Waiters lose much of a shift walking between kitchen and tables. Restaurants need a food delivery robot that takes four orders out on four trays and finds its own way among guests, chairs and table edges. It shows paid advertising as it goes, and staff command it on a touch screen.

It works indoors on hard floors with wet patches and spilled soup. Guests take their dishes from either side. Staff must be able to push a dead robot away, and to change its battery where it stands. No single failed contact may keep the drive live once the stop button is pressed.

The maker assembles service robots by hand and has a sheet-metal shop. There is no money for press dies, and little labour for trimming and fitting.

| Need | Target or limit |
|---|---|
| Load | 10 kg a tray, 40 kg in all |
| Room on each tray | a 340 mm round plate lying flat, 175 mm clear height |
| Tray surfaces | 300 to 1,100 mm above the floor |
| Width, length, height | at most 550, 650, 1,450 mm |
| Turning round | within a 700 mm aisle |
| Mass, empty | at most 80 kg |
| Speed | 1.2 m/s; stops within 0.6 m |
| Floor | 10 degree ramps, 20 mm sills taken square on, 5 mm dips |
| Shift | 10 hours on a charge |
| Advertising picture | upright, at least 300 mm high |
| Touch picture | at least 200 mm wide |
| Existing wall dock | two contacts, one 28 mm above the other, their middle 140 mm above the floor; 29.2 V, 4 A; the robot may park 30 mm to either side |
| Volume | 1,000 a year |
| Works cost | at most €3,500, tooling included |

# The design

## What the floor and the load ask

I reckon with 71 kg empty, so 111 kg full.

- **Ramp:** 111 × 9.81 × sin 10° = 189 N. On a 165 mm wheel that is 15.6 N m.
- **Speed:** 1.2 m/s is 139 rpm.
- **Stop:** 1.5 m/s² from full speed takes 1.2² / 3 = 0.48 m.
- **Sill:** a 75 mm caster meets a 20 mm edge at 62° from upright. I allow three times its 50 kg rating, 1,500 N.

## Choices that shape the robot

| Question | Chosen | Rejected, and why |
|---|---|---|
| Where to drive | two wheels at mid-length, casters at the corners | Driven wheels on the rear caster line sweep 2 × (√(150² + 372²) + 78) = 958 mm. In the middle it is 634. |
| How to stand on six wheels | two side rockers and a swinging front beam | On a stiff frame, a dip can leave a drive wheel hanging. With rockers but fixed front casters, the frame has four legs and rocks on three. |
| Motors | gearless hub motors | Geared motors add reducers, shafts and fitting work, against the cost limit. |
| Tray support | rails between a front column and a rear spine | On a rear post alone, 100 N at mid-tray sags the free end 2.4 mm. Held at both ends, the rails sag 0.5. |
| Covers | injection moulding | Formed sheet needs trimming by hand, and pressed steel needs dies. |

Column and spine leave both sides open to guests. The column is 256 mm wide, enough for an upright 194 × 344 mm picture.

## Keeping both tyres on the floor

Each rocker joins a drive wheel to a rear caster. Its pivot lies 95 mm behind the axle, so braking presses the tyre down. It swings 7° each way, 12 mm at the wheel, and a light coil-over damper stills it.

The front casters share a beam that swings 2° each way on the centre line, 10 mm between their swivels. The frame therefore stands on three pivots. I estimate 436 N on the two tyres at full load, still to be weighed.

A knock on one front caster puts 1,330 N × 0.141 m = 188 N m of yaw on the beam's pivot. For that alone, two bushes 44 mm apart take 4.3 kN each, or 28 MPa on 14 × 11 mm. The beam is 15 mm S355.

## Torque and brakes

The hub motors give 2 × 8.5 = 17 N m rated and 34 peak, against 15.6. Their spring brakes hold 20 N m.

Each brake has a pull knob in the rear band, which opens it without current and locks out. Staff can then push a dead robot, and a switch keeps the drive off meanwhile.

The stop button has two contacts. Each feeds its own relay, and the two relays lie in series in the drive's supply. A 10 ohm path past the second relay charges the drive first. Always closed, it would keep the drive live once the first relay had welded, which the brief forbids. It therefore has a small relay of its own, on the button's second contact: with any one contact welded, the others still part the drive from the battery. This is still to be tested. Capacitors hold the relays for about a second while the drive brakes; should it not brake, the robot runs on 1.2 m before the spring brakes close, so a watch on the wheels must then drop them at once.

## Seeing out

The lidar looks through a slot between 225 and about 248 mm up, so something must carry the upper body past it. Two 12 mm posts hide 3° each. Two hollow pillars, 64 × 20 mm, stand edge-on and hide about 6° each; the upper harness climbs through them.

One depth camera in the base looks up for table tops. One under the head looks down at the floor ahead. Whether they catch every chair and table edge has to be tried.

## Trays and frame

The surfaces lie 356 to 992 mm up, at a 212 mm pitch. Each tray is a moulded top on a steel frame 8 mm thick. With all 100 N on one rail, 100 × 434 / 4 = 10.9 N m on 213 mm³ gives 51 MPa.

## Power

The battery holds 25.6 V × 15 Ah = 384 Wh. Electronics take 27 W, converters 3, and driving a fifth of the shift about 6, so ten hours use 360 Wh. The pack slides out under the base plate through a rear door, after two screws and its plugs.

## Pieces and processes

| Pieces | Material | Process, and what it asks |
|---|---|---|
| Base plate | S355, 5 mm | laser; threads cut in the plate |
| Upper and deck plates | S235, 4 and 5 mm | laser, tap |
| Rockers and supports | S235, 4 to 8 mm | laser, weld; tabs locate the pieces, and pin holes are reamed after welding |
| Front beam and pads | S355, 15 and 8 mm | laser, weld |
| Feet, hanger, brackets | S235; small ones DC01 | laser, bend |
| Tray frames | S235, 8 mm | laser, tap |
| Pins | stainless 303 | turn |
| Posts | 11SMnPb30 | saw, face, tap |
| Uprights, pillars | 6063-T6 | sawn tube and extrusion |
| Axle clamps | 6061-T6 | mill |
| Battery cradle | 5052-H32 | laser, bend |
| Covers, tray tops, head | ABS | mould; draft, even walls |
| Contact carrier | PC-ABS V0 | mould |
| Light lenses, side strips | PC | mould |
| Tray undersides | ABS sheet | die-cut |
| Charging bars | brass C260 | cut from plate, nickel-plated |

Hub motors, casters, dampers, battery, servo drive, computers, displays and sensors are bought.

## Cables and spills

The motor cables flex between the rockers and a clamp on the base plate. Collars 3 mm high dam spills round the lidar, posts and pillars, and the upper plate roofs the boards. A spill trial must show that soup stays out.

## Building and opening it

The running gear goes on the base plate first, then the cradle, electronics, upper plate, and the deck plate with the column's uprights. Trays, spine, column front and head follow. Bands, skirts and fascia go on after these, so they come off with the upper body in place. With the bands off and the leads unplugged, eight screws from below part the chassis from everything above. Four screws free the contact carrier, and the fuses stand behind it.

## Check against the brief

| Target | Verdict |
|---|---|
| 10 kg a tray, 40 kg | met: 51 MPa with a tray's whole load on one rail, and 51 × (218 + 60) / 120 = 118 with it all at the tray's side edge, where the far rail is lifted; S235 yields at 235 |
| 340 mm plate, 175 mm clear | met: 386 mm between the side humps, 185 mm above the rear lip; the hood leaves 355 mm of depth at that height on the top tray |
| Tray surfaces | met: 356 to 992 mm |
| Size | met: 490 × 588 × 1,290 mm |
| 700 mm aisle | met: 634 mm |
| 80 kg | met: the pieces add up to about 71 kg, to be weighed |
| 1.2 m/s | met: the motors turn at 140 rpm, and their 200 W at 8.5 N m allow 225 |
| Stop within 0.6 m | met on a dry, level floor: 0.48 m, if the delay before braking stays under 0.12 / 1.2 = 0.1 s. Missed down a 10 degree ramp at full load: 189 + 111 × 1.2 = 322 N asks a grip of 0.74, and only 0.52 is ordered, so a lower speed for ramps has to be worked out. Missed on wet tile until the tread has passed its trial: at friction 0.3 the tyres give 131 N, so 0.61 m. The grip asked of the tread below gives 0.52 × 436 = 227 N, and 0.48 m takes 111 × 1.5 = 167 |
| 10 degree ramp | torque met, though the soft tyres' rolling resistance may use up the 8 % of rated torque to spare, and the motors' peak must then help; brakes met. Grip to be tested: it needs 189 / 436 = 0.43, which a plain, hard tread lacks on wet tile. The tyres are therefore of soft rubber, with three grooves 3 mm wide and deep, and are ordered to grip wet tile by at least 0.52; until a trial shows that grip, wet ramps are missed. The 0.52 is a tenth over what the full rated torque asks, 17 / 0.0825 = 206 N and 206 / 436 = 0.47, as the tyres' load is an estimate |
| 20 mm sill | missed from standstill: the front casters need more push than the tyres can grip. With a run, to be tested. Question to the buyer: may sills have wedges, 20 / tan 10° = 113 mm long? |
| 5 mm dips | to be tested; one front caster's dip takes 1° of the beam's 2° |
| 10 hours | to be tested: 360 of 384 Wh leaves little for an ageing pack and the soft tyres' drag. The robot switches off at 3 %, so a pack aged below 360 / 0.97 = 371 Wh misses the shift, and a larger one must be fitted |
| Pictures | met: 344 mm high, 224 mm wide |
| Dock | met: bars at 126 and 154 mm, flat for 39 mm to either side |
| 1,000 a year | not shown: the processes suit it, with moulds but no press dies, but the hours to weld and assemble each robot have to be worked out |
| €3,500 | not costed: tools for 20 moulded shapes, bought units and labour must be priced before release; gearless motors, die-free sheet work and one mould for all four tray tops serve it |

Weak spots, and what must change:

- The free beam lets the body heel 2° before a buffer helps. With only the top trays full, a rear caster may lift on slopes over 8° taken at an angle, so the robot's map must mark every ramp, and it must take them square on, if the buyer agrees. The climb then shifts weight off the front casters, and whether they stay down is to be tested.
- I estimate that, when empty, a push at 1.1 m lifts one rear caster from 55 N sideways, and a pair of casters from 65 N backward. Against this the whole running gear must stand farther out, the rockers' pivots with the casters: the 700 mm aisle leaves 33 mm at the corners, and the push that then tips the robot over has to be worked out.
- There is no bumper or cliff switch. The cameras, lidar and ultrasonic sensors must do that work. They can miss a child or a stair, so a bumper, and a drop sensor that looks past the stopping distance, must cut the drive through the stop relays. From full speed the robot runs on 0.48 m after a touch, far more than a bumper gives, so the bumper's depth and the speed allowed near guests have to be worked out, and so has a place from which the sensor sees the floor ahead of all the wheels. Neither these two nor the wider running gear is in the model below; they hold up its release, and so do the trials of the stop path and the tread, and the buyer's answers on the sills and ramps.

design.py (build123d, millimetres) builds the pieces and their assembly, and ends with product, the parts list, where each made piece names the folder of its shop programs. Its other words: bodies: what moves as one, the first standing still; joins: how the copies of a body hold; joints: a tree, each at 0 in the pose drawn; stops: copies that meet at the end of a range; loops: pins that close a linkage; rolls: how it runs on the floor; springs: their two ends; cables: drawn only; order: each copy with the way it comes from, and how far; show: about six seconds of the product at work; along: threaded on before the wire is fixed; carries: the load of its use; yearly: how many are made in a year; spec: the ratings, loads, sizes and flows of such a product; drives: what moves each axis; tools: tool points with their payload. Part 1 of 4:

FILE: design.py
"""Restaurant delivery robot: two hub motors, four casters, four lit trays, an advertising column and a tilted touchscreen.
The front is -y, the robot's left is +x, and the origin lies on the floor between the drive wheels."""
import functools
import math

from build123d import *


# ---------------------------------------------------------------- the skin
# A plan has bulging sides: (half width, half length, corner centre x, corner centre y, corner radius).
# A profile is a row of (u, v, corner radius), counter-clockwise. Rows of a stack are (height, inset from the plan).
WALL, BIG_WALL, COLUMN_WALL, THIN_WALL = 3, 3.5, 4, 2.5
DRAFT, SEAM, GLUE = 0.7, 0.5, 0.1
SHUT_OFF = 3  # the lean of an edge beyond which a mould's halves shut on each other
SIDES = (-1, 1)

BASE_PLAN = (245, 283, 150, 186, 78)
BASE_SEAM_Y = 20
SKIRT_Z, BAND_Z, TOP_Z, BASE_H = 34, 84, 205, 225
SKIRT_ROWS = [(SKIRT_Z, 0), (BAND_Z - 5, 1), (BAND_Z, 5)]
BAND_ROWS = [(BAND_Z, 7.9), (TOP_Z + 6, 5.6)]
TOP_ROWS = [(130, 5.7), (TOP_Z + 2, 7.1), (BASE_H, 22)]
FASCIA_Z, BEVEL_H, BEVEL_DEPTH = 139, 13, 2
FASCIA_LINE = [(-320, FASCIA_Z, 0), (-238, FASCIA_Z, 22), (-166, TOP_Z, 35), (320, TOP_Z, 0), (320, 300, 0), (-320, 300, 0)]
TONGUE_X, TONGUE_Y, LAP, LAP_X, COLLAR_H = 172, -180, 6, 215, 3  # the rear top reaches forward round the posts, and the fascia slides under its edge
NOTCH = [(-52, 198, 14), (52, 198, 14), (112, 243, 0), (-112, 243, 0)]
NOTCH_Y, NOTCH_LEAN = -264, 45
SCOOP = [(-64, 171, 14), (64, 171, 14), (66, 215, 0), (-66, 215, 0)]
SCOOP_ROWS = [(150, 10), (230, 15)]
NOTCH_WINDOW_W, NOTCH_WINDOW_H, NOTCH_WINDOW_V, NOTCH_FRAME = 84, 16, 22, (3, 1.5)
STRIP = [(-126, 163, 3), (26, 163, 4), (42, 150, 6), (200, 150, 8), (200, 182, 4), (-114, 182, 6)]
STRIP_SCREW_Z, SKIRT_SCREW_Z, STRIP_POCKET, STRIP_T = 172.5, 63, 1.6, 1.8
STRIP_PLAY = 0.6  # round a strip in its pocket, with room for the vestige of its gate
STRIP_SEAM_YS, STRIP_SEAM = (-70, 26), (1.4, 0.6)
BAR_L, BAR_H, BAR_Z, BAR_TURN = 66, 10, 162, 11.2
FISHEYE_D, FISHEYE_Z = 16, 154
SONAR_D, SONAR_XS, SONAR_Z = 13, (123, 147), 213

DECK_APEX = 19  # each half of the deck is widest this far past their seam, which gives it draft
DECK_PLAN = (233, 268 + DECK_APEX, 148, 185 + DECK_APEX, 73)
DECK_Z, DECK_TOP, DECK_RIM, LINER_TOP = 250, 311, 11, 321
DECK_FALL, DECK_FLANGE_X, DECK_LIP = 0.7, 182, (1.6, 32, 5)  # the flange under each half, and the lip in their seam
DECK_SEAM, LIP_PLAY = 1.2, 0.6  # the seam takes up the scatter of both halves and of the frame between them
RIM_STEP = (1.4, 76)  # wide at the seam, and long: beside the liner, it leans the edge of the rim for the mould
DECK_ROWS = [(DECK_Z - 8.5, 27), (DECK_Z + 17, 0), (1320, 0)]
FLARE_R, EDGE_R, DARK_EDGE_R = 100, 8, 5
COLUMN_W, COLUMN_SEAM_Y, COLUMN_BACK_Y, HOOD_Y, HOOD_Z = 256, -215, -197, -84, 1254
LEAN, KNEE = 33, (-270, 1108)
COLUMN_SIDE = [(KNEE[0], 200, 0), (40, 200, 0), (40, HOOD_Z + 4, 0), (KNEE[0] + (HOOD_Z - KNEE[1]) * math.tan(math.radians(LEAN)), HOOD_Z, 45), (*KNEE, 80)]
COLUMN_SEAM = [(COLUMN_SEAM_Y, 295, 0), (60, 292, 0), (60, 1340, 0), (HOOD_Y, 1340, 0), (HOOD_Y, 1234, 0), (-135, 1228, 35), (COLUMN_SEAM_Y, 1105, 100)]
COLUMN_BACK = [(-300, 280, 0), (COLUMN_BACK_Y, 280, 0), (COLUMN_BACK_Y, 1108, 85), (-125, 1219, 25), (HOOD_Y + 8, 1225, 7), (HOOD_Y + 8, HOOD_Z + 1, 7), (-300, HOOD_Z + 5, 0)]
RECESS_W, RECESS_Y, RECESS_Z, RECESS_RAMP = 202, -258, 404, 38
AD_W, AD_H, AD_Z = 194, 344, 859
GRILLE_Z, GRILLE_HOLE, GRILLE_RINGS = 610, 2.2, ((8, 6), (16, 12), (24, 18))
EYE_SLOT, HEAD_WAY_IN = (126, 36, 2, (0, 1127.5)), (96, 72, 8, (0, 1190))  # the head hides the camera's slot and the opening for its legs
SPINE_W, SPINE_H, SPINE_R, SPINE_FRONT_Y, SPINE_SEAM_Y = 178, 1134, 55, 222, 240

HEAD_PLAN = (150, 91, 105, 46, 42)
HEAD_AT, HEAD_DEPTH, BEZEL_DEPTH, HEAD_RIM = (0, -245, 1214), 34, 15, 5
SCREEN_W, SCREEN_H, FACE_EYE_D, FACE_EYE_V = 224, 126, 9, -76
HEAD = Pos(HEAD_AT) * Rot(90 - LEAN, 0, 0)

TRAY_PLAN, TRAY_Y = (218, 209, 145, 142, 63), 12.5
TRAY_Z, TRAY_PITCH, TRAY_H, TRAY_DRAFT = 343, 212, 13, 2
TRAY_LEVELS = [TRAY_Z + k * TRAY_PITCH for k in range(4)]
TRAY_HUMP = [(-130, 2, 0), (214, 2, 0), (122, 22, 150), (-38, 22, 150)]
TRAY_LIP = [(-185, 2, 0), (185, 2, 0), (75, 27, 120), (-75, 27, 120)]
TRAY_LENS = [(-115, -4, 0), (115, -4, 0), (114, 3, 0), (84, TRAY_H, 80), (-84, TRAY_H, 80), (-114, 3, 0)]
TRAY_LENS_TURN = 1.6
TRAY_ROWS = [(0, 0), (40, 40 * math.tan(math.radians(TRAY_DRAFT)))]
HUMP_BLEND = 20  # inside, where the humps and the lip rise from the ceiling

# ---------------------------------------------------------------- running gear
WHEEL_D, WHEEL_W, TRACK = 165, 46, 396
TREAD_GROOVES, TREAD_GROOVE = (-8, 0, 8), 3  # their places across a tyre; each is as deep as it is wide
AXLE_Z, AXLE_D, AXLE_FLATS, AXLE_L = WHEEL_D / 2, 16, 14, 81
COLLAR_D, BRAKE, AXLE_BORE, AXLE_HEAD = 22, (78, 54), 9, (24, 34, 13)
CASTER_D, CASTER_W, CASTER_H, CASTER_TRAIL, CASTER_STEM, CASTER_STEM_L = 75, 50, 100, 20, 12, 25
ARM_X, FRONT_CASTER_Y, REAR_CASTER_Y = 141, -182, 186
# On each side the drive wheel and the rear caster share one rocker
# The pivot lies behind the axle, so braking presses the tyre down; the rocker's arms give the tyres two fifths of the weight, empty or full.
ARM_W, ARM_T, PIVOT, SWING, STOP_R, BUFFER_D = 44, 4, (95, 136), 7, 45, 14
STOP_PIN, SUPPORT_EYE, ROCKER_EYE = (PIVOT[0] + STOP_R, PIVOT[1]), (114, 180), (-25, 156)
DRIVE_WEB, CASTER_WEB, SUPPORT_WEB = (-30, 30), (REAR_CASTER_Y - 23, REAR_CASTER_Y + 23), (57, 140)
DRIVE_WEB_T, TAB_L, TAB_PLAY, ARCH_Z, EYE_LAND = 8, 20, 0.6, 118, 11
PIN_D, DAMPER_PIN_D, BUSH_D, BUSH_GRIP, BUSH_FLANGE, DOWEL_D = 10, 8, 12, 0.04, 1, 6
SUPPORT_W = ARM_W + 2 * (ARM_T + BUSH_FLANGE + 0.3)
SUPPORT_DOWELS = [(0, SUPPORT_WEB[0] + 10), (0, SUPPORT_WEB[1] - 10)]
SUPPORT_SCREWS = [(x, y) for x in (-12, 12) for _, y in SUPPORT_DOWELS]
CLAMP_L, CLAMP_W, CLAMP_H, CLAMP_GAP, GROOVE_PLAY = 44, 46, 22, 1, 0.1
CLAMP_DOWELS = [(0, -15), (0, 15)]
CLAMP_SCREWS = [(x, y) for x in (-12, 12) for _, y in CLAMP_DOWELS]
DRIVE_WEB_Z = AXLE_Z + AXLE_FLATS / 2
DAMPER_L = math.dist(SUPPORT_EYE, ROCKER_EYE)
SPRING_SEAT, SPRING_D, SPRING_WIRE = 22, 28, 3
# The front casters share a beam that swings on the centre line, so the frame stands on three pivots and both rockers stay loaded on an uneven floor
# If the body heels, the beam meets its buffer before a rocker meets its own, so both tyres stay on the floor.
BEAM_T, BEAM_Z, BEAM_SWING, BEAM_HALF_H, BEAM_END_X, BEAM_NOSE = 15, 68, 2, 24, 115, (11, 10)
BEAM_NECK_X, BEAM_RISE, BEAM_ELBOW, BEAM_CHIN_Z = 74, 45, (96, 77), 85  # the neck rises through the base plate, clear of the swivelling wheels
BEAM_PAD_T, BEAM_PAD_LAP, BEAM_WINDOW = 8, 6, (94, 52)
SLEEVE_D, SLEEVE_SHOULDER_D, SLEEVE_L, SLEEVE_PLAY, LEAD_IN = 26, 30, 55, 0.4, 0.5
BEAM_PIN_D, BEAM_BUSH_D, BEAM_BUSH_L, BEAM_FLOAT = 14, 16, 12, 1
HANGER_T, HANGER_L, HANGER_EYE_R = 5, 100, 15
HANGER_W = SLEEVE_L + 2 * (HANGER_T + BUSH_FLANGE) + BEAM_FLOAT
BEAM_PIN_GRIP = HANGER_W + 0.5  # with room for the scatter of the hanger's two bends
HANGER_DOWELS, HANGER_DOWEL_L, HANGER_DOWEL_HOLE = [(s * 38, 0) for s in SIDES], 8, DOWEL_D + 0.2
HANGER_SCREWS, WASHER = [(x, s * 16) for x, _ in HANGER_DOWELS for s in SIDES], (10, 5.3, 1)  # the washers keep the screws' tips inside the base plate
BEAM_BUFFER_X, BEAM_BUFFER_D, BEAM_BUFFER_H, BEAM_BUFFER_HOLE = 61, 18, CASTER_H - BEAM_Z - BEAM_HALF_H, 8
BEAM = Pos(0, FRONT_CASTER_Y, 0)
PIN_PLAY = {PIN_D: 0.08, BEAM_PIN_D: 0.08, DAMPER_PIN_D: 0.04}  # the arm and beam pins leave room for the bushes, which close in their plated seats

# ---------------------------------------------------------------- chassis
PLATE_Z, PLATE_T, UPPER_Z, DECK_PLATE_Z, UPPER_T, THIN_T, BRACKET_T = CASTER_H, 5, 208, 265, 4, 2, 4
PLATE_TOP, UPPER_TOP, DECK_PLATE_TOP = PLATE_Z + PLATE_T, UPPER_Z + UPPER_T, DECK_PLATE_Z + PLATE_T
PITCH = {3: 0.5, 4: 0.7, 5: 0.8, 6: 1}
CLEAR = {3: 3.4, 4: 4.5, 5: 5.5, 6: 6.6}
COVER_CLEAR = 5  # for M4 in the base's wide mouldings, whose shrinkage scatters
TAPPING, SMALL_TAPPING, PILOT, SMALL_PILOT, TAPPING_CLEAR, SMALL_CLEAR = 3.5, 2.9, 2.8, 2.3, 3.9, 3.3
RUBBER_GRIP = 0.4  # what is pressed in or on by its rubber is so much oversize
both = lambda *spots: [(s * x, y) for x, y in spots for s in SIDES]
POSTS, POST_D, POST_THREAD = both((186, -186), (192, -128), (194, 122), (104, 228)), 16, 15
FRONT_POSTS, FRONT_POST_D = both((158, -165)), 12
PILLAR_AT, PILLAR_L, PILLAR_W, PILLAR_PORT, PILLAR_WAY, GROMMET = (140, 160), 64, 20, 24, (28, 14), (31, 17)
PILLARS = [Pos(s * PILLAR_AT[0], PILLAR_AT[1]) * Rot(0, 0, s * 49) for s in SIDES]
PILLAR_SCREWS = [tuple((place * Pos(s * PILLAR_PORT, 0)).position)[:2] for place in PILLARS for s in SIDES]
SKIRT_SCREWS = both((45, -254), (208, -140), (208, 140), (92, 250))
BAND_GATES, SKIRT_GATE = {-1: (0, -263), 1: (15, 263)}, (-15, 263)  # each on a lug inside the flange, where its vestige meets nothing
TOP_SCREWS, FASCIA_SCREWS = both((95, -150), (150, -45), (180, 65), (45, 205)), both((103, -196), (207, -95))
RIM_SCREWS, RIM_STANDOFF, DRIVER_HOLE, WHEEL_WELL_Y = both((190, -95), (190, 95)), (7.1, 17), 10, 104  # a driver reaches these screws up through the wheel wells
SIDE_BRACKET_X, SIDE_BRACKET_W, SIDE_BRACKET_SCREWS = 229, 70, [(206, -22), (206, 22)]
# The battery is a drawer under the base plate: it slides out through a door in the rear skirt while the robot stands on its wheels
BATTERY, BATTERY_Y, BATTERY_Z, HANDLE, PAD_T, PAD_GAP = (142, 360, 40), 46, 37, (64, 48, 14), 7, 5
BATTERY_FRONT, BATTERY_BACK, BATTERY_MID = BATTERY_Y - BATTERY[1] / 2, BATTERY_Y + BATTERY[1] / 2, BATTERY_Z + BATTERY[2] / 2
CRADLE_PLAY, CRADLE_LIP, CRADLE_END_Y, CRADLE_STANDOFF, CRADLE_SCREWS = 1, 21, 258, (7.1, 22), both((61, -100), (61, 200))
DOOR_W, DOOR_TOP, DOOR_SEAT_Y, DOOR_SCREWS, CLINCH_HOLE = 194, SKIRT_ROWS[1][0], 268, both((85, BATTERY_MID)), 5.4
EAR_R, EDGE_BREAK = 4, 0.3  # the corners and edges of the cradle's ears, which a hand passes on its way to the battery
DRIVE_BOX, DRIVE_Y, DRIVE_SCREWS = (97, 130, 31), -35, both((36, -106), (36, 36))
COMPUTER, COMPUTER_Y, COMPUTER_SCREWS = (150, 95, 36), -193, both((60, -223), (60, -163))
STANDOFF_D, STANDOFF_L, BOARD_T, BOARD_EDGE = 4.2, 12, 1.6, 5
POWER_BOARD, POWER_BOARD_Y, CONTROL_BOARD, CONTROL_BOARD_Y = (170, 120), 193, (104, 62), 78
FUSE_POST = (6.5, 45)  # a fifth standoff under the power board takes the push on its fuses
POWER_PLUGS = {"battery": (-70, -38), "drive": (14, -38), "control": (52, -53), "navigation": (79, -38), "head": (79, -26), "dock": (-9, 18), "lead": (4, 18), "stop": (33, 53), "button": (-22, 4),
               "right brake": (57, -44), "left brake": (57, -35)}
CONTROL_PLUGS = {"power": (0, 24), "can": (-8, -25), "computer": (8, -25), "sensors": (44, 12), "battery": (-44, 12)}
PAIRED_PLUGS = {"inner sonar": (22, -25), "outer sonar": (34, -25), "bar light": (45, -14), "side light": (45, -2), "tray lights": (30, 25)}  # on the control board, at both sides
MOTOR_CABLE_D, BRAKE_LEAD_D, BOWDEN_D, MOTOR_PLUG_X, MOTOR_PLUG_Z, CABLE_CLAMP = 6, 3, 5, 18, PLATE_TOP + 20, (80, -98)
POLE_PITCH, BATTERY_PLUG, PLUG_AT, DATA_X = 7.2, (16, 16, 8), (44, BATTERY_BACK + 2, BATTERY_MID), -44  # an XT60, just behind the battery's door
BATTERY_PORT, SOCKET_XS = (-29, 121), range(-60, 61, 20)
LIDAR_D, LIDAR_H, LIDAR_SCREWS, LIDAR_PLATE_SCREWS = 80, 44, [(0, -30), (-26, 15), (26, 15)], both((49, -20), (49, 20))
CAMERA, CAMERA_V, CAMERA_BEND, CAMERA_SCREWS, MOUNT_SCREWS = (90, 25, 25), 22, 45, (-20, 20), both((18, 18))
BASE_CAMERA_MOUNT = Pos(0, -210, UPPER_Z)
CARRIER, CARRIER_Z, CARRIER_Y, CARRIER_SCREWS = (128, 76), 140, 284, both((52, -26), (52, 26))
FUSE_HATCH, INSERT = (92, 60, 10, (0, CARRIER_Z)), (5, 6)  # the contact carrier is the lid of the fuses' hatch
SERVICE_Z, ISOLATOR_X, CHARGE_SOCKET_X, RELEASE_X = 172, -84, 84, 128  # in the rear band
ISOLATOR, ISOLATOR_THREAD, STUD_PITCH, RELEASE_L, RELEASE_PULL = (32, 30), 22, 16, 30, 14
CONTACT, CONTACT_PITCH, CONTACT_SCREWS, CONTACT_THREAD, LUG_WINDOW = (90, 10, 10), 28, (-24, 24), 6, (20, 8)
SIDE_LIGHT_L, SIDE_LIGHT_TURN, SIDE_LIGHT_Z, SIDE_SOCKET_X = 120, 6.2, 166, 229

# ---------------------------------------------------------------- upper frame and what the covers carry
TUBE_X, TUBE_W, TUBE_WALL, COLUMN_TUBE, SPINE_TUBE, TUBE_TOP, KEY_HOLE = 60, 20, 3, 40, 25, 1090, 10
COLUMN_TUBE_Y, SPINE_TUBE_Y = COLUMN_BACK_Y - WALL - COLUMN_TUBE / 2, 246.5
RAIL_Y0, RAIL_Y1 = COLUMN_TUBE_Y + COLUMN_TUBE / 2, SPINE_TUBE_Y - SPINE_TUBE / 2
FOOT_W, FOOT_BOLT_ZS, FOOT_SCREWS = 2 * TUBE_X - TUBE_W, (290, 328), both((28, 6), (28, 62))
FEET = [Pos(0, COLUMN_TUBE_Y), Pos(0, SPINE_TUBE_Y) * Rot(0, 0, 180)]
HEAD_BOLT_ZS, HEAD_SEAT, HEAD_SCREWS = (1030, 1075), 53, both((31, -26), (31, 22))
HEAD_CAMERA, HEAD_CAMERA_MOUNT = (124, 16, 25), HEAD * Pos(0, -60, -HEAD_SEAT - BRACKET_T)
BEZEL_SCREWS, BEZEL_MEET, GLASS_T, BORDER_T, LCD = both((134, -36), (134, 36)), 18, 2, 0.5, (236, 143, 5)  # the screws lie outside the column, so a driver reaches them from behind
HEAD_BOARD, HEAD_BOARD_AT, HEAD_RIB_YS, HEAD_SLOT = (88, 84), (80, 0, -23), (-50, -13, 9, 50), (30, 56, 8, (0, -1))
HEAD_BOARD_SCREWS = [(HEAD_BOARD_AT[0] + x, y) for x, y in ((-20, -37), (-20, 37), (34, -37), (34, 37))]
HEAD_SOCKETS = {"ethernet": (-29, 16, 13.5), "display": (-8, 15, 6), "microphones": (11, 13, 6), "supply": (25, 7.5, 6), "speaker": (36, 6, 5)}  # along the board's inner edge: place, width, height
TRAY_SHEET, RAIL_T, RAIL_W, CROSSBAR_YS, CROSSBAR_L = 2, 8, 20, (TRAY_Y - 135, TRAY_Y + 135), 356
TRAY_SCREWS = both(*((165, y) for y in CROSSBAR_YS), (186, TRAY_Y))
RAIL_ZS = [z + TRAY_SHEET + RAIL_T / 2 for z in TRAY_LEVELS]
LINER_SCREWS = both((115, -110), (115, 105))
COLUMN_SCREWS, COLUMN_MEET_Y = both((112, 450), (112, 660), (112, 875), (112, 1060)), -244
BACK_SCREWS, SPINE_FRONT_SCREWS = both((TUBE_X, 460), (TUBE_X, 930)), both((TUBE_X, 500), (TUBE_X, 830))
COVER_FLOAT = 2  # the tall covers shrink and swell, so their holes and slots are this much longer than they need be
SPINE_SCREWS, SPINE_MEET_Y = both((30, 430), (30, 630), (30, 1070)), 241
AD_BODY, AD_ROOM, STRAP_ZS, STRAP_X, STRAP_PAD_T, STRAP_GAP = (210, 360, 10), 0.8, (740, 985), 112, 2, 1.4
FLOOR_Y = RECESS_Y + COLUMN_WALL  # the inner face of the column's recess
AD_BACK_Y = FLOOR_Y + AD_BODY[2]
STRAP_Y = AD_BACK_Y + STRAP_GAP
SPEAKER_SCREWS, SPEAKER_BOSS = both((27, GRILLE_Z - 27), (27, GRILLE_Z + 27)), 7
SENSOR_ZS, SENSOR_EAR, SENSOR_BOSS = [z + 35 for z in TRAY_LEVELS], 14, 7
PANEL_HOLE, ISOLATOR_HOLE, SENSOR_HOLE, POWER_BUTTON_Z = 16.25, 22.5, 10.6, 590
HOOD = Plane((0, -100, HOOD_Z + 4 * (COLUMN_SIDE[3][0] + 100) / (COLUMN_SIDE[3][0] - 40)), x_dir=(1, 0, 0), z_dir=(0, -4, 40 - COLUMN_SIDE[3][0]))
STOP_BUTTON = HOOD.location * Pos(0, -28, 0)
MIC_XS, MIC_PORT = (-50, -30, -10, 10, 30, 50), 3
INLINE_PLUG, INLINE_PLUG_Y, INLINE_PLUG_RISE = (8, 7, 24), 240, 45


# ---------------------------------------------------------------- outlines and bodies
def slope(degrees):
    return math.tan(math.radians(degrees))


def front_view(y):
    """The plane at y in which u is x and v is z; it looks toward -y."""
    return Plane.XZ.offset(-y)


def bulge(half, sag):
    """How far a side's centre of curvature lies from the corner's."""
    return (half**2 + sag**2) / (2 * sag)


def centres(plan):
    """The centres of a plan's +x side and of its +y end."""
    w, l, cx, cy, r = plan
    return Vector(w - r - bulge(cy, w - cx - r), 0), Vector(0, l - r - bulge(cx, l - cy - r))


def outline(plan, inset=0):
    """A plan as a face: four flat arcs and four corners, all tangent."""
    w, l, cx, cy, r = plan
    corner = Vector(cx, cy)
    ways = [(corner - centre).normalized() for centre in centres(plan)]
    a, m, b = (corner + way.normalized() * (r - inset) for way in (ways[0], ways[0] + ways[1], ways[1]))
    at = lambda p, sx, sy: (p.X * sx, p.Y * sy)
    ring = [at(a, 1, -1), (w - inset, 0), at(a, 1, 1), at(m, 1, 1), at(b, 1, 1), (0, l - inset), at(b, -1, 1), at(m, -1, 1),
            at(a, -1, 1), (inset - w, 0), at(a, -1, -1), at(m, -1, -1), at(b, -1, -1), (0, inset - l), at(b, 1, -1), at(m, 1, -1), at(a, 1, -1)]
    return Face(Wire([Edge.make_three_point_arc(*ring[k:k + 3]) for k in range(0, 16, 2)]))


def profile(points, inset=0):
    """A polygon with round corners as a face, each edge moved inward by inset."""
    spots, corners, edges = [Vector(p[0], p[1]) for p in points], [], []
    for k, spot in enumerate(spots):
        come, go = (spot - spots[k - 1]).normalized(), (spots[(k + 1) % len(spots)] - spot).normalized()
        turn, mitre = math.atan2(come.cross(go).Z, come.dot(go)), Vector(-come.Y - go.Y, come.X + go.X).normalized()
        spot += mitre * (inset / math.cos(turn / 2))
        r = points[k][2] and max(points[k][2] - math.copysign(1, turn) * inset, 0.3)
        reach = r * abs(math.tan(turn / 2))
        corners.append((spot - come * reach, spot + mitre * math.copysign(r / math.cos(turn / 2) - r, turn), spot + go * reach))
    for k, (start, middle, end) in enumerate(corners):
        if (start - corners[k - 1][2]).length > 1e-6:
            edges.append(Edge.make_line(corners[k - 1][2], start))
        if points[k][2]:
            edges.append(Edge.make_three_point_arc(start, middle, end))
    return Face(Wire(edges))


def rectangle(w, h, r=0, at=(0, 0)):
    return [(at[0] + su * w / 2, at[1] + sv * h / 2, r) for su, sv in ((-1, -1), (1, -1), (1, 1), (-1, 1))]


def prism(points, plane, start, end, inset=0, draft=0):
    """A profile drawn out along the plane's normal; with draft it narrows toward end."""
    if not draft:
        return Solid.extrude(plane.offset(start) * profile(points, inset), plane.z_dir * (end - start))
    ends = ((start, inset), (end, inset + abs(end - start) * slope(draft)))
    return Solid.make_loft([(plane.offset(at) * profile(points, by)).outer_wire() for at, by in ends], ruled=True)


def stack(plan, rows, t=0, floor=False, roof=False, y=0):
    """A plan lofted through rows, t under the skin; an end with a floor or roof moves in by t, an open one runs past."""
    lines = [((b[1] - a[1]) / (b[0] - a[0]), a) for a, b in zip(rows, rows[1:])]
    lines = [(k, a[1] - k * a[0] + t * math.hypot(1, k)) for k, a in lines]
    heights = [rows[0][0] + (t if floor else -t), *((d - c) / (k - m) for (k, c), (m, d) in zip(lines, lines[1:])), rows[-1][0] + (-t if roof else t)]
    return Solid.make_loft([(Pos(0, y, z) * outline(plan, k * z + c)).outer_wire() for z, (k, c) in zip(heights, lines + lines[-1:])], ruled=True)


def block(x0, x1, y0, y1, z0, z1):
    return Solid.make_box(abs(x1 - x0), abs(y1 - y0), abs(z1 - z0), Plane((min(x0, x1), min(y0, y1), min(z0, z1))))


def rod(d, at, way, length, draft=0):
    """A round bar, boss or hole from a point along a direction; with draft it narrows."""
    plane = Plane(origin=at, z_dir=way)
    return Solid.make_cone(d / 2, d / 2 - length * slope(draft), length, plane) if draft else Solid.make_cylinder(d / 2, length, plane)


def boss(d, tip, way, length):
    """A boss d across at its tip, growing by its draft along way toward the wall."""
    return rod(d, tip, way, length, -1)


def well(d, floor, way, length, t=0):
    """The hollow over a sunk screw head, from its floor outward; with t, the plastic round it."""
    return boss(d + 2 * t, Vector(floor) - Vector(way) * t, way, length + t + 5)


def tapped(size, at, way, depth):
    """A blind thread, with the core hole and the drill's point under it."""
    core, deep = size - PITCH[size], depth + 3 * PITCH[size]
    point = Solid.make_cone(core / 2, 0, core / 2 / slope(59), Plane(Vector(at) + Vector(way) * deep, z_dir=way))
    return rod(size, at, way, depth) + rod(core, at, way, deep) + point


def bent(path, t):
    """The section of sheet t thick whose middle follows path; each inner bend radius is t."""
    spots, left, right = [Vector(*p) for p in path], [], []
    for k, spot in enumerate(spots):
        ways = [(b - a).normalized() for a, b in zip(spots, spots[1:])]
        come, go = ways[max(k - 1, 0)], ways[min(k, len(ways) - 1)]
        turn = math.atan2(come.cross(go).Z, come.dot(go))
        out = Vector(-come.Y - go.Y, come.X + go.X).normalized() * (t / 2 / math.cos(turn / 2))
        radii = (0, 0) if abs(turn) < 1e-6 else (t, 2 * t) if turn > 0 else (2 * t, t)
        left.append((*tuple(spot + out)[:2], radii[0]))
        right.append((*tuple(spot - out)[:2], radii[1]))
    return right + left[::-1]


def channel(w, t, z, ys, cheek):
    """A bent U along y: a web w wide lying on z between ys, and two cheeks of the given profile."""
    x = (w - t) / 2
    web = prism(bent([(-x, z + 2 * t), (-x, z + t / 2), (x, z + t / 2), (x, z + 2 * t)], t), Plane.XZ, -ys[0], -ys[1])
    return web + [prism(cheek, Plane.YZ, s * (x - t / 2), s * (x + t / 2)) for s in SIDES]


def mirrored(left):
    with BuildPart() as part:
        add(mirror(left, Plane.YZ, mode=Mode.PRIVATE))
    return part.part


def inset_at(rows, z):
    (z0, a), (z1, b) = rows[:2]
    return a + (b - a) * (z - z0) / (z1 - z0)


def swung(centre, degrees):
    """A turn about an upright axis through centre."""
    return Pos(centre) * Rot(0, 0, degrees) * Pos(-Vector(centre))


def base_half(way):
    """All ahead of (-1) or behind (1) the base's seam."""
    return block(-300, 300, BASE_SEAM_Y + way * SEAM / 2, way * 400, 0, 400)


def flared(w, top, r=0):
    """A column or spine seen from the front, sweeping out into the deck."""
    return [(-270, 200, 0), (270, 200, 0), (270, DECK_TOP, 0), (w / 2, DECK_TOP, FLARE_R), (w / 2, top, r), (-w / 2, top, r), (-w / 2, DECK_TOP, FLARE_R), (-270, DECK_TOP, 0)]


def shared_edges(shape, cutter):
    """The edges of shape between a face that lies on cutter's skin and one that doesn't."""
    skin = cutter.shell()
    on = [f for f in shape.faces() if all(skin.distance_to(v) < 1e-3 for v in [*f.vertices(), *(e @ 0.5 for e in f.edges())])]
    edges = [e for f in on for e in f.edges()]
    return [e for e in edges if sum(e.is_same(other) for other in edges) == 1]


def creases(shape, least=35, most=180):
    """The edges at which a shape's faces meet at an angle."""
    normals = {}
    for face in shape.faces():
        for edge in face.edges():
            normals.setdefault(edge, []).append(face.normal_at(edge @ 0.5))
    return [edge for edge, ways in normals.items() if least < ways[0].get_angle(ways[-1]) < most]


def coved(room, radius, where):
    """The room inside a moulding, rounded at the creases that where picks by their middles, so that the walls meet without a notch"""
    with BuildPart() as body:
        add(room)
        fillet([edge for edge in creases(body.part) if where(edge @ 0.5)], radius)
    return body.solid()


def at_well(p, screws):
    """Whether a point lies on the well of one of a tall cover's screws."""
    return any(math.dist((p.X, p.Z), screw) < 10 for screw in screws)


def deck_room(way, inset, z0=290, z1=1340):
    """The plan of the deck's front (-1) or rear (1) half, drawn up."""
    return stack(DECK_PLAN, [(z0, inset), (z1, inset)], y=-way * DECK_APEX)


def rim_steps(way):
    """What the inner edges of the rim lose toward the seam, on the deck's front (-1) or rear (1) half."""
    wide, long = RIM_STEP
    x, z = DECK_PLAN[0] - DECK_RIM + wide, DECK_TOP + 2
    section = [(x - 8, z - 2, 0), (x, z, 0), (x, 1330, 0), (x - 8, 1330, 0)]
    return [Solid.extrude(Plane.XZ * profile([(s * u, v, r) for u, v, r in section[::s]]), (-s * long * slope(SHUT_OFF), way * long, 0)) for s in SIDES]


@functools.cache
def column_body(t=0):
    """The white column with the deck's front half, t under the skin."""
    sweep = prism(flared(COLUMN_W, 1330), Plane.XZ, 280, -50, t, -DRAFT)
    with BuildPart() as body:
        add(stack(DECK_PLAN, DECK_ROWS, t, y=DECK_APEX))
        add(prism(COLUMN_SIDE, Plane.YZ, -300, 300, t), mode=Mode.INTERSECT)
        add(sweep, mode=Mode.INTERSECT)
        add(block(-300, 300, -300, 10 + t, 200, 1400), mode=Mode.INTERSECT)
        fillet([e for e in shared_edges(body.part, sweep) if e.center().Y < 5], EDGE_R - t)
        ramp = [(-330, RECESS_Z - RECESS_RAMP * 7, 0), (RECESS_Y, RECESS_Z, 30), (RECESS_Y, 1200, 0), (-330, 1200, 0)]
        recess = rectangle(RECESS_W, 900, 24, (0, RECESS_Z - RECESS_RAMP + 450))
        add(prism(recess, front_view(RECESS_Y), 14, -5, -t - 14 * slope(20), 20) & prism(ramp, Plane.YZ, -200, 200, -t), mode=Mode.SUBTRACT)
    return body.solid()


@functools.cache
def column_opening():
    """All that lies behind the white column's rim."""
    return (prism(COLUMN_SEAM, Plane.YZ, -300, 300) & deck_room(-1, DECK_RIM)) + block(-300, 300, -DECK_SEAM / 2, 400, 100, 1400) + rim_steps(-1)


@functools.cache
def column_back_body(t=0):
    sweep = prism(flared(COLUMN_W + 1, 1330), front_view(COLUMN_SEAM_Y), 35, -170, t - 35 * slope(DRAFT), DRAFT)
    with BuildPart() as body:
        add(prism(COLUMN_BACK, Plane.YZ, -190 - t, 190 + t, t))
        add(sweep, mode=Mode.INTERSECT)
        fillet([e for e in shared_edges(body.part, sweep) if e.center().Y > COLUMN_SEAM_Y - 15 and abs(e.center().X) < 189], DARK_EDGE_R - t)
        add([well(9, (x, COLUMN_MEET_Y + WALL, z), (0, 1, 0), 45, t) for x, z in COLUMN_SCREWS], mode=Mode.SUBTRACT)
    return body.solid()


@functools.cache
def spine_body(t=0):
    """The white back of the spine with the deck's rear half."""
    sweep = prism(flared(SPINE_W - 1, SPINE_H, SPINE_R), Plane.XZ, -280, 50, t, -DRAFT)
    with BuildPart() as body:
        add(stack(DECK_PLAN, DECK_ROWS, t, y=-DECK_APEX))
        add(sweep, mode=Mode.INTERSECT)
        add(block(-300, 300, -10 - t, 300, 200, 1400), mode=Mode.INTERSECT)
        fillet([e for e in shared_edges(body.part, sweep) if e.center().Y > -5], EDGE_R - t)
        add([well(9, (x, SPINE_MEET_Y + BIG_WALL, z), (0, 1, 0), 26, t) for x, z in SPINE_SCREWS], mode=Mode.SUBTRACT)
    return body.solid()


@functools.cache
def spine_opening():
    side = [(-60, 292, 0), (SPINE_SEAM_Y, 295, 0), (SPINE_SEAM_Y, 1340, 0), (-60, 1340, 0)]
    return (prism(side, Plane.YZ, -300, 300) & deck_room(1, DECK_RIM)) + block(-300, 300, -400, DECK_SEAM / 2, 100, 1400) + rim_steps(1)


@functools.cache
def spine_front_body(t=0):
    with BuildPart() as body:
        add(prism(flared(SPINE_W, SPINE_H, SPINE_R), front_view(SPINE_SEAM_Y), -10, SPINE_SEAM_Y - SPINE_FRONT_Y - t, t - 10 * slope(2), 2))
        fillet([e for e in body.faces().sort_by(Axis.Y)[0].edges() if e.center().Z > DECK_TOP - 10 and abs(e.center().X) < 260], DARK_EDGE_R - t)
    return body.solid()


@functools.cache
def liner_body(t=0):
    rows = [(DECK_TOP - 6, DECK_RIM + SEAM), (LINER_TOP - 4, DECK_RIM + SEAM + 0.3), (LINER_TOP, DECK_RIM + 5)]
    ends = rectangle(600, SPINE_SEAM_Y - COLUMN_SEAM_Y - 2 * SEAM, 0, (0, (SPINE_SEAM_Y + COLUMN_SEAM_Y) / 2))
    with BuildPart() as body:
        add(stack(DECK_PLAN, rows, t, roof=True, y=DECK_APEX))
        add(stack(DECK_PLAN, rows, t, roof=True, y=-DECK_APEX), mode=Mode.INTERSECT)
        add(prism(ends, Plane.XY, DECK_TOP - 12, LINER_TOP + 2, t, 1), mode=Mode.INTERSECT)
        add([well(10, (x, y, DECK_PLATE_TOP + WALL), (0, 0, 1), 50, t) for x, y in LINER_SCREWS], mode=Mode.SUBTRACT)
    return body.solid()


NOTCH_FACE = Plane((0, NOTCH_Y, NOTCH[0][1]), x_dir=(1, 0, 0), z_dir=(0, -math.cos(math.radians(NOTCH_LEAN)), math.sin(math.radians(NOTCH_LEAN))))


@functools.cache
def top_body(t=0):
    """The dark top of the base and its fascia, with the camera's notch and the scoop below it."""
    scoop = prism(SCOOP, Plane.XZ, 300, 250, -t) - stack(BASE_PLAN, SCOOP_ROWS, t)
    with BuildPart() as body:
        add(stack(BASE_PLAN, TOP_ROWS, t, roof=True))
        add(prism(NOTCH, Plane.XZ, 300, 200, -t) & prism(rectangle(300, 200), NOTCH_FACE, -t, 80), mode=Mode.SUBTRACT)
        add(scoop, mode=Mode.SUBTRACT)
        add([well(10, (x, y, UPPER_TOP + WALL), (0, 0, 1), 12, t) for x, y in TOP_SCREWS], mode=Mode.SUBTRACT)
    return body.solid()


@functools.cache
def tray_body(t=0):
    """A tray: flat, with a hump over the light in each side and a lip at the rear."""
    basin = stack(TRAY_PLAN, [(TRAY_H - 10, 31), (TRAY_H + 25, 10)], -t, y=TRAY_Y)
    with BuildPart() as body:
        add(prism(TRAY_HUMP, Plane.YZ, -250, 250, t))
        add(prism(TRAY_LIP, Plane.XZ, -100, -250, t))
        add(basin, mode=Mode.SUBTRACT)
        add(block(-260, 260, -260, 260, -10, TRAY_H - t))
        add(stack(TRAY_PLAN, TRAY_ROWS, t, y=TRAY_Y), mode=Mode.INTERSECT)
    return body.solid()


def bezel_body(t=0):
    """The head's rim up to the ledge on which the cover glass is bonded."""
    return stack(HEAD_PLAN, [(-BEZEL_DEPTH, 0), (-GLASS_T - GLUE, 0.4)], t, roof=True)


@functools.cache
def head_shell_body(t=0):
    """The head's back, with four hollow legs that reach through the column to the head bracket, and the wells of the bezel's screws."""
    with BuildPart() as body:
        add(stack(HEAD_PLAN, [(-HEAD_DEPTH, 12), (-HEAD_DEPTH + 7, 4), (-BEZEL_DEPTH - 4, 0.15), (-BEZEL_DEPTH, 0)], t, floor=True))
        if t:
            fillet(body.faces().sort_by(Axis.Z)[0].edges(), t)
        add([boss(15 - 2 * t, (x, y, t - HEAD_SEAT), (0, 0, 1), HEAD_SEAT - HEAD_DEPTH + 2) for x, y in HEAD_SCREWS])
        add([well(8, (x, y, -BEZEL_MEET - THIN_WALL), (0, 0, -1), HEAD_DEPTH - BEZEL_MEET, t) for x, y in BEZEL_SCREWS], mode=Mode.SUBTRACT)
    return body.solid()


def skirt_body(t=0):
    return stack(BASE_PLAN, SKIRT_ROWS, t, roof=True)


def doorway(inset=0):
    """The notch in the rear skirt through which the battery slides; it widens downward for draft."""
    top, low = DOOR_W / 2, DOOR_W / 2 + (DOOR_TOP - SKIRT_Z) * slope(SHUT_OFF)
    return prism([(-low, SKIRT_Z - inset, 0), (low, SKIRT_Z - inset, 0), (top, DOOR_TOP, 3), (-top, DOOR_TOP, 3)], Plane.XZ, -DOOR_SEAT_Y + 6, -300, inset)


def door_body(t=0):
    """The room behind the skirt's lower face, less the wells of the door's screws."""
    wells = [well(9, (x, DOOR_SEAT_Y + WALL, z), AFT, 10, t) for x, z in DOOR_SCREWS]
    return stack(BASE_PLAN, [(z, inset_at(SKIRT_ROWS, z)) for z in (-10, 130)], t) - wells


def band_body(t=0):
    return stack(BASE_PLAN, BAND_ROWS, t, floor=True)


def fascia_side(inset=0):
    """All above the line on which the dark top meets the white band."""
    return prism(FASCIA_LINE, Plane.YZ, -300, 300, inset)


def carrier_body(t=0):
    return prism(rectangle(*CARRIER, 12, (0, CARRIER_Z)), Plane.XZ, -265 + t, t - CARRIER_Y, t, 4)


def strip_body(side, t=0):
    """The room behind a side strip's face, less the well of its screw."""
    hollow = well(9, (side * (SIDE_BRACKET_X + STRIP_T), 0, STRIP_SCREW_Z), (side, 0, 0), 10, t)
    return stack(BASE_PLAN, BAND_ROWS, STRIP_POCKET - GLUE - STRIP_T + t) - hollow


# ---------------------------------------------------------------- covers of the base
UP, DOWN, FORE, AFT = (0, 0, 1), (0, 0, -1), (0, -1, 0), (0, 1, 0)
SIDE_CENTRE, REAR_CENTRE = centres(BASE_PLAN)
BARS = [swung(-REAR_CENTRE, s * BAR_TURN) for s in SIDES]
FASCIA_Y = lambda z: inset_at(TOP_ROWS, z) - BASE_PLAN[1]
BAND_R = BASE_PLAN[1] - REAR_CENTRE.Y - inset_at(BAND_ROWS, SERVICE_Z)


def on_rear_band(x):
    """A place on the rear band's face: z points out of it, and x lies level."""
    y, lean = math.sqrt(BAND_R**2 - x**2), inset_at(BAND_ROWS, 1) - inset_at(BAND_ROWS, 0)
    return Plane((x, REAR_CENTRE.Y + y, SERVICE_Z), x_dir=(-y, x, 0), z_dir=(x, y, lean * BAND_R)).location


def behind_band(across):
    """How far behind the band's face something flat, so wide, meets its hollow side."""
    return BIG_WALL + across**2 / (8 * BAND_R)


ISOLATOR_AT, CHARGE_SOCKET, RELEASES = on_rear_band(ISOLATOR_X), on_rear_band(CHARGE_SOCKET_X), [on_rear_band(s * RELEASE_X) for s in SIDES]
SERVICE_HOLES = [(ISOLATOR_AT, ISOLATOR_HOLE), *((place, PANEL_HOLE) for place in (CHARGE_SOCKET, *RELEASES))]


def flange_opening(z, draft, gate):
    """The opening inside the flange of the skirt or band; it leaves a lug at each screw and at the gate."""
    with BuildPart() as opening:
        add(stack(BASE_PLAN, [(z - 6, 14 - draft), (z + 6, 14 + draft)]))
        for x, y in (*SKIRT_SCREWS, gate):
            reach = rectangle(50, 22, 9, (x + math.copysign(15, x), y)) if abs(x) > abs(y) else rectangle(22, 50, 9, (x, y + math.copysign(15, y)))
            add(prism(reach, Plane.XY, z - 7, z + 7, 0, -math.copysign(2, draft)), mode=Mode.SUBTRACT)
    return opening.part


def skirt(way):
    """Half of the skirt as moulded. The front half has a tab inside each side, which a screw draws onto the side bracket."""
    with BuildPart() as part:
        add(skirt_body())
        add(skirt_body(WALL), mode=Mode.SUBTRACT)
        add(flange_opening(BAND_Z, 0.2, SKIRT_GATE) & block(-300, 300, -300, 300, BAND_Z - WALL - 1, BAND_Z + 1), mode=Mode.SUBTRACT)
        add([rod(COVER_CLEAR, (x, y, BAND_Z + 1), DOWN, 6) for x, y in SKIRT_SCREWS], mode=Mode.SUBTRACT)
        add(base_half(way), mode=Mode.INTERSECT)
        for s in SIDES if way < 0 else ():
            add(prism(rectangle(3.4, 30, 0, (s * (SIDE_BRACKET_X + 1.7), 0)), Plane.XY, BAND_Z, SKIRT_SCREW_Z - 9, 0, 0.5))
    return part.part


@functools.cache
def make_skirt_front():
    with BuildPart() as part:
        add(skirt(-1))
        add([rod(d, (s * x, 0, SKIRT_SCREW_Z), (s, 0, 0), 20) for s in SIDES for d, x in ((CLEAR[4], SIDE_BRACKET_X - 1), (9, SIDE_BRACKET_X + 6))], mode=Mode.SUBTRACT)
    return part.part


@functools.cache
def make_skirt_rear():
    with BuildPart() as part:
        add(skirt(1))
        add(doorway(), mode=Mode.SUBTRACT)
    return part.part


@functools.cache
def make_battery_door():
    """Lies flush in the rear skirt and is screwed to the cradle; its two ribs hold the battery, by its handle, against the pad"""
    with BuildPart() as part:
        add(door_body())
        add(door_body(WALL), mode=Mode.SUBTRACT)
        add(doorway(SEAM), mode=Mode.INTERSECT)
        for s in SIDES:
            rib = rectangle(1.8, 2 * HANDLE[2], 0, (s * HANDLE[0] / 4, BATTERY_MID))
            add(prism(rib, Plane.XZ, WALL / 2 - BASE_PLAN[1] + 1, -BATTERY_BACK - HANDLE[1], 0, 1))
        add([rod(CLEAR[4], (x, DOOR_SEAT_Y, z), AFT, WALL) for x, z in DOOR_SCREWS], mode=Mode.SUBTRACT)
    return part.part


def band_bevel():
    """The bevel along the top of the band's front; it runs out in the corners."""
    low = FASCIA_Z - BEVEL_H
    r = BASE_PLAN[1] - REAR_CENTRE.Y - inset_at(BAND_ROWS, low)
    cone = turned([(r + BEVEL_DEPTH, low - BEVEL_H), (r + 10, low - BEVEL_H), (r + 10, FASCIA_Z + 2), (r - BEVEL_DEPTH * (1 + 2 / BEVEL_H), FASCIA_Z + 2)])
    return Pos(-REAR_CENTRE) * cone & block(-220, 220, -300, -200, 0, 300)

@functools.cache
def band(way):
    """Half of the white band, with the pockets of the side strips and bosses that reach up to the base plate."""
    pockets = prism(STRIP, Plane.YZ, -300, 300) - stack(BASE_PLAN, BAND_ROWS, STRIP_POCKET)
    with BuildPart() as part:
        add(band_body())
        add(band_body(BIG_WALL), mode=Mode.SUBTRACT)
        add(flange_opening(BAND_Z, -0.2, BAND_GATES[way]) & block(-300, 300, -300, 300, BAND_Z - 1, BAND_Z + BIG_WALL + 1), mode=Mode.SUBTRACT)
        add([boss(10, (x, y, PLATE_Z), DOWN, PLATE_Z - BAND_Z - 1) for x, y in SKIRT_SCREWS])
        add([rod(COVER_CLEAR + 0.4, (x, y, PLATE_Z), DOWN, 20, 0.7) for x, y in SKIRT_SCREWS], mode=Mode.SUBTRACT)
        add([fascia_side(), pockets], mode=Mode.SUBTRACT)
        add(base_half(way), mode=Mode.INTERSECT)
        if way < 0:
            add([rod(14, (-300, 0, STRIP_SCREW_Z), (1, 0, 0), 600), band_bevel()], mode=Mode.SUBTRACT)
        else:
            light_y = (BASE_PLAN[0] - SIDE_CENTRE.X) * math.sin(math.radians(SIDE_LIGHT_TURN))
            add(prism(rectangle(SIDE_LIGHT_L + 10, 14, 4, (light_y, SIDE_LIGHT_Z)), Plane.YZ, -300, 300), mode=Mode.SUBTRACT)
            add([boss(2 * INSERT[0], (x, CARRIER_Y - WALL, CARRIER_Z + z), FORE, 9) for x, z in CARRIER_SCREWS])
            add([rod(INSERT[0], (x, CARRIER_Y - WALL, CARRIER_Z + z), FORE, INSERT[1] + 1.5) for x, z in CARRIER_SCREWS], mode=Mode.SUBTRACT)
            add(prism(rectangle(*FUSE_HATCH), Plane.XZ, -260, -290), mode=Mode.SUBTRACT)
    return part.part


@functools.cache
def make_band_front():
    return band(-1)


@functools.cache
def make_band_rear():
    """Carries the battery's isolator, the socket for a charging lead and the brakes' two release knobs"""
    with BuildPart() as part:
        add(band(1))
        add([place * rod(d, (0, 0, 1), DOWN, BIG_WALL + 2) for place, d in SERVICE_HOLES], mode=Mode.SUBTRACT)
    return part.part


def tongue(inset, z0=100, z1=300, draft=0):
    """The plan of the rear top, drawn up."""
    line = [(-TONGUE_X, TONGUE_Y, 15), (TONGUE_X, TONGUE_Y, 15), (TONGUE_X, BASE_SEAM_Y, 8), (300, BASE_SEAM_Y, 0), (300, 320, 0), (-300, 320, 0), (-300, BASE_SEAM_Y, 0), (-TONGUE_X, BASE_SEAM_Y, 8)]
    return prism(line, Plane.XY, z0, z1, inset, draft)


def top_room(t):
    on_seat = lambda p: any((p - Vector(x, y, UPPER_TOP)).length < 10 for x, y in TOP_SCREWS)
    return coved(top_body(t), WALL / 2, lambda p: p.Z > FASCIA_Z and not on_seat(p))


@functools.cache
def dark_top():
    return (top_body() - top_room(WALL)) & fascia_side(SEAM)


def notch_window(grow=0):
    centre = NOTCH_FACE.from_local_coords((0, NOTCH_WINDOW_V, -WALL / 2))
    opening = rectangle(NOTCH_WINDOW_W, NOTCH_WINDOW_H * math.sin(math.radians(NOTCH_LEAN)), 3, (0, centre.Y))
    return prism(opening, Plane.XY.offset(centre.Z), -12, 12, -0.4 - grow, 2)


def fascia_lap():
    """The ledge that lies under the rear top's edge and leads spills away to the wheel wells."""
    ceiling, within = BASE_H - WALL, block(-LAP_X, LAP_X, -300, 300, 0, 300)
    return ((tongue(-WALL, ceiling - THIN_T, ceiling + 1) - tongue(-SEAM / 2, ceiling - 0.2)) - tongue(LAP)) & within


@functools.cache
def make_fascia():
    """The front of the dark top, a U that slides off forward with its sensors and lights."""
    bosses = [screw_boss(x, y, UPPER_TOP, UP, BASE_H - WALL - UPPER_TOP + 1) for x, y in FASCIA_SCREWS]
    with BuildPart() as part:
        add(dark_top())
        add(tongue(-SEAM / 2), mode=Mode.SUBTRACT)
        add([fascia_lap(), notch_window(NOTCH_FRAME[0]) & prism(rectangle(300, 200), NOTCH_FACE, -1, NOTCH_FRAME[1]), *(b for b, _ in bosses)])
        add([hole for _, hole in bosses], mode=Mode.SUBTRACT)
        with BuildSketch(front_view(-290)):
            with Locations(*[((place * Pos(0, FASCIA_Y(BAR_Z) + WALL / 2, 0)).position.X, BAR_Z) for place in BARS]):
                SlotOverall(BAR_L, BAR_H)
            with Locations(*both(*((x, SONAR_Z) for x in SONAR_XS))):
                Circle(SONAR_D / 2)
            with Locations((0, FISHEYE_Z)):
                Circle(FISHEYE_D / 2)
        extrude(amount=-55, mode=Mode.SUBTRACT)
        add(notch_window(), mode=Mode.SUBTRACT)
    return part.part


@functools.cache
def make_rear_top():
    """Collars round the lidar, the posts and the pillars keep spills out of the base."""
    openings = [(Pos(), LIDAR_D + 2, LIDAR_D + 2), *((Pos(x, y), FRONT_POST_D + 2, FRONT_POST_D + 2) for x, y in FRONT_POSTS), *((place, PILLAR_L + 2, PILLAR_W + 2) for place in PILLARS)]
    collar = lambda place, l, w, z0, grow: place * prism(rectangle(l, w, w / 2 - 0.1), Plane.XY, z0, BASE_H + COLLAR_H, -grow, 1)
    with BuildPart() as part:
        add(dark_top())
        add(tongue(SEAM / 2), mode=Mode.INTERSECT)
        add([collar(*opening, BASE_H - 1, THIN_T) for opening in openings])
        add([collar(*opening, BASE_H - WALL, 0.1) for opening in openings], mode=Mode.SUBTRACT)
        with BuildSketch(Plane.XY.offset(UPPER_Z)):
            add(holes((COVER_CLEAR, TOP_SCREWS), (DRIVER_HOLE, RIM_SCREWS[2:])))
        extrude(amount=30, mode=Mode.SUBTRACT)
    return part.part


@functools.cache
def make_left_strip():
    """A tinted strip in the band's side; the side light shines through its deep end."""
    with BuildPart() as part:
        add(strip_body(1))
        add(strip_body(1, STRIP_T), mode=Mode.SUBTRACT)
        add(prism(STRIP, Plane.YZ, 190, 260, STRIP_PLAY), mode=Mode.INTERSECT)
        add(rod(CLEAR[4], (220, 0, STRIP_SCREW_Z), (1, 0, 0), 20), mode=Mode.SUBTRACT)
        add([block(200, 260, y - STRIP_SEAM[0] / 2, y + STRIP_SEAM[0] / 2, BAND_Z, TOP_Z) - strip_body(1, STRIP_SEAM[1]) for y in STRIP_SEAM_YS], mode=Mode.SUBTRACT)
    return part.part


@functools.cache
def make_right_strip():
    return mirrored(make_left_strip())


BAR_BACK_Y = FASCIA_Y(BAR_Z) + WALL + 2.8


@functools.cache
def make_bar_lens():
    """A light bar, drawn in the middle of the fascia: a hollow plug on a flange that is glued to the wall's inside."""
    slot = lambda l, h: rectangle(l, h, h / 2 - 0.1, (0, BAR_Z))
    with BuildPart() as part:
        add(prism(slot(BAR_L + 5, BAR_H + 6), front_view(BAR_BACK_Y), 0, 10) & stack(BASE_PLAN, TOP_ROWS[:2], WALL + GLUE))
        add(prism(slot(BAR_L - 0.4, BAR_H - 0.2), front_view(BAR_BACK_Y), 0, 10, 0, 1) & stack(BASE_PLAN, TOP_ROWS[:2], -0.5))
        add(prism(slot(BAR_L - 6, BAR_H - 5), front_view(BAR_BACK_Y), 0, 3.3, 0, 2), mode=Mode.SUBTRACT)
    return part.part


@functools.cache
def make_contact_carrier():
    """The insulating pad at the rear that carries the charging bars; four screws free it from outside, and the fuses stand behind it."""
    with BuildPart() as part:
        add(carrier_body())
        add(coved(carrier_body(WALL), WALL / 2, lambda p: p.Y > CARRIER_Y - 2 * WALL), mode=Mode.SUBTRACT)
        add(band_body(), mode=Mode.SUBTRACT)
        add([rod(CLEAR[4], (x, CARRIER_Y, CARRIER_Z + z), FORE, WALL) for x, z in CARRIER_SCREWS], mode=Mode.SUBTRACT)
        add([rod(CLEAR[3], (x, 280, CARRIER_Z + s * CONTACT_PITCH / 2), AFT, 20) for x in CONTACT_SCREWS for s in SIDES], mode=Mode.SUBTRACT)
        add([prism(rectangle(*LUG_WINDOW, 2, (0, CARRIER_Z + s * CONTACT_PITCH / 2)), front_view(CARRIER_Y), -1, WALL + 1) for s in SIDES], mode=Mode.SUBTRACT)
    return part.part


@functools.cache
def make_charging_bar():
    """The outer threads hold it; the middle one clamps its lug, metal on metal."""
    length, depth, height = CONTACT
    with BuildPart() as part:
        with BuildSketch():
            add(profile([(-length / 2, 0, 0), (length / 2, 0, 0), (length / 2, depth, 6), (-length / 2, depth, 6)]))
        extrude(amount=height / 2, both=True)
        add([tapped(3, (x, 0, 0), AFT, CONTACT_THREAD) for x in (0, *CONTACT_SCREWS)], mode=Mode.SUBTRACT)
    return part.part


@functools.cache
def make_base_window():
    with BuildPart() as part:
        with BuildSketch():
            RectangleRounded(NOTCH_WINDOW_W + 8, NOTCH_WINDOW_H + 9, 5)
        extrude(amount=THIN_T)
    return part.part


# ---------------------------------------------------------------- covers of the upper body
def deck_edge_z(y):
    """The height of the deck's lower edge, which falls a little toward the seam for draft."""
    return DECK_PLATE_TOP - RIM_STANDOFF[1] - BIG_WALL + (abs(y) - abs(RIM_SCREWS[0][1])) * slope(DECK_FALL)


def under_deck(rise=0):
    return prism([(-300, 100, 0), (300, 100, 0), *((y, deck_edge_z(y) + rise, 0) for y in (300, 0, -300))], Plane.YZ, -300, 300)


def deck_flanges(way):
    """The room for the flange inside each wing of the deck's front (-1) or rear (1) half; it is screwed to a standoff under the deck plate."""
    lane = lambda s: prism(rectangle(80, 100, 0, (s * (DECK_FLANGE_X + 40), DECK_Z)), front_view(way * 280), 0, way * 300, -185 * slope(SHUT_OFF), SHUT_OFF)
    return [lane(s) & under_deck(BIG_WALL) for s in SIDES]


def in_deck_bevel(p, way):
    """Whether a point lies on one of the two inside corners of the bevel under the deck's front (-1) or rear (1) half."""
    on_flange = abs(p.Z - deck_edge_z(p.Y) - BIG_WALL) < 0.01 and abs(p.X) > DECK_FLANGE_X
    return p.Y * way > 0 and (on_flange or 0 < p.Z - DECK_ROWS[1][0] < BIG_WALL)


@functools.cache
def column_room():
    return coved(column_body(COLUMN_WALL) - deck_flanges(-1), COLUMN_WALL / 2, lambda p: in_deck_bevel(p, -1))


@functools.cache
def spine_room():
    room = coved(spine_body(BIG_WALL) - deck_flanges(1), BIG_WALL / 2, lambda p: in_deck_bevel(p, 1))
    return coved(room, BIG_WALL / 4, lambda p: at_well(p, SPINE_SCREWS) and p.Y > SPINE_MEET_Y + 1)


LIP_X, LIP_Z = DECK_PLAN[0] - BIG_WALL, (DECK_PLATE_TOP + DECK_TOP) / 2 - 2


def deck_lips():
    """The lips with which the deck's rear half reaches into the front one."""
    t, h, l = DECK_LIP
    return [prism(rectangle(t, h, 0, (s * (LIP_X + t / 2), LIP_Z)), front_view(1), 0, 1 + l, 0, 2) for s in SIDES]


def lip_rebates():
    """The rebates for these lips in the front half, open to the inside."""
    t, h, l = DECK_LIP
    return [prism(rectangle(2 * t, h, 0, (s * LIP_X, LIP_Z)), front_view(1), 0, 1 + l + DECK_SEAM, -LIP_PLAY, 2) for s in SIDES]


def rim_holes(way):
    return [rod(CLEAR[4], (x, y, DECK_Z - 5), UP, 12) for x, y in RIM_SCREWS if y * way > 0]


def float_holes(spots):
    """Upright slots for a tall cover's screws."""
    with BuildSketch() as slots:
        with Locations(*spots):
            SlotOverall(TAPPING_CLEAR + COVER_FLOAT, TAPPING_CLEAR, rotation=90)
    return slots.sketch


def screw_boss(x, y, z, way, length, pilot=PILOT):
    """A boss with its tip at (x, y, z) that reaches length along way, and its cored hole."""
    return boss(2.6 * pilot, (x, y, z), way, length), rod(pilot + 0.1, (x, y, z), way, length - 1.2, 0.6)
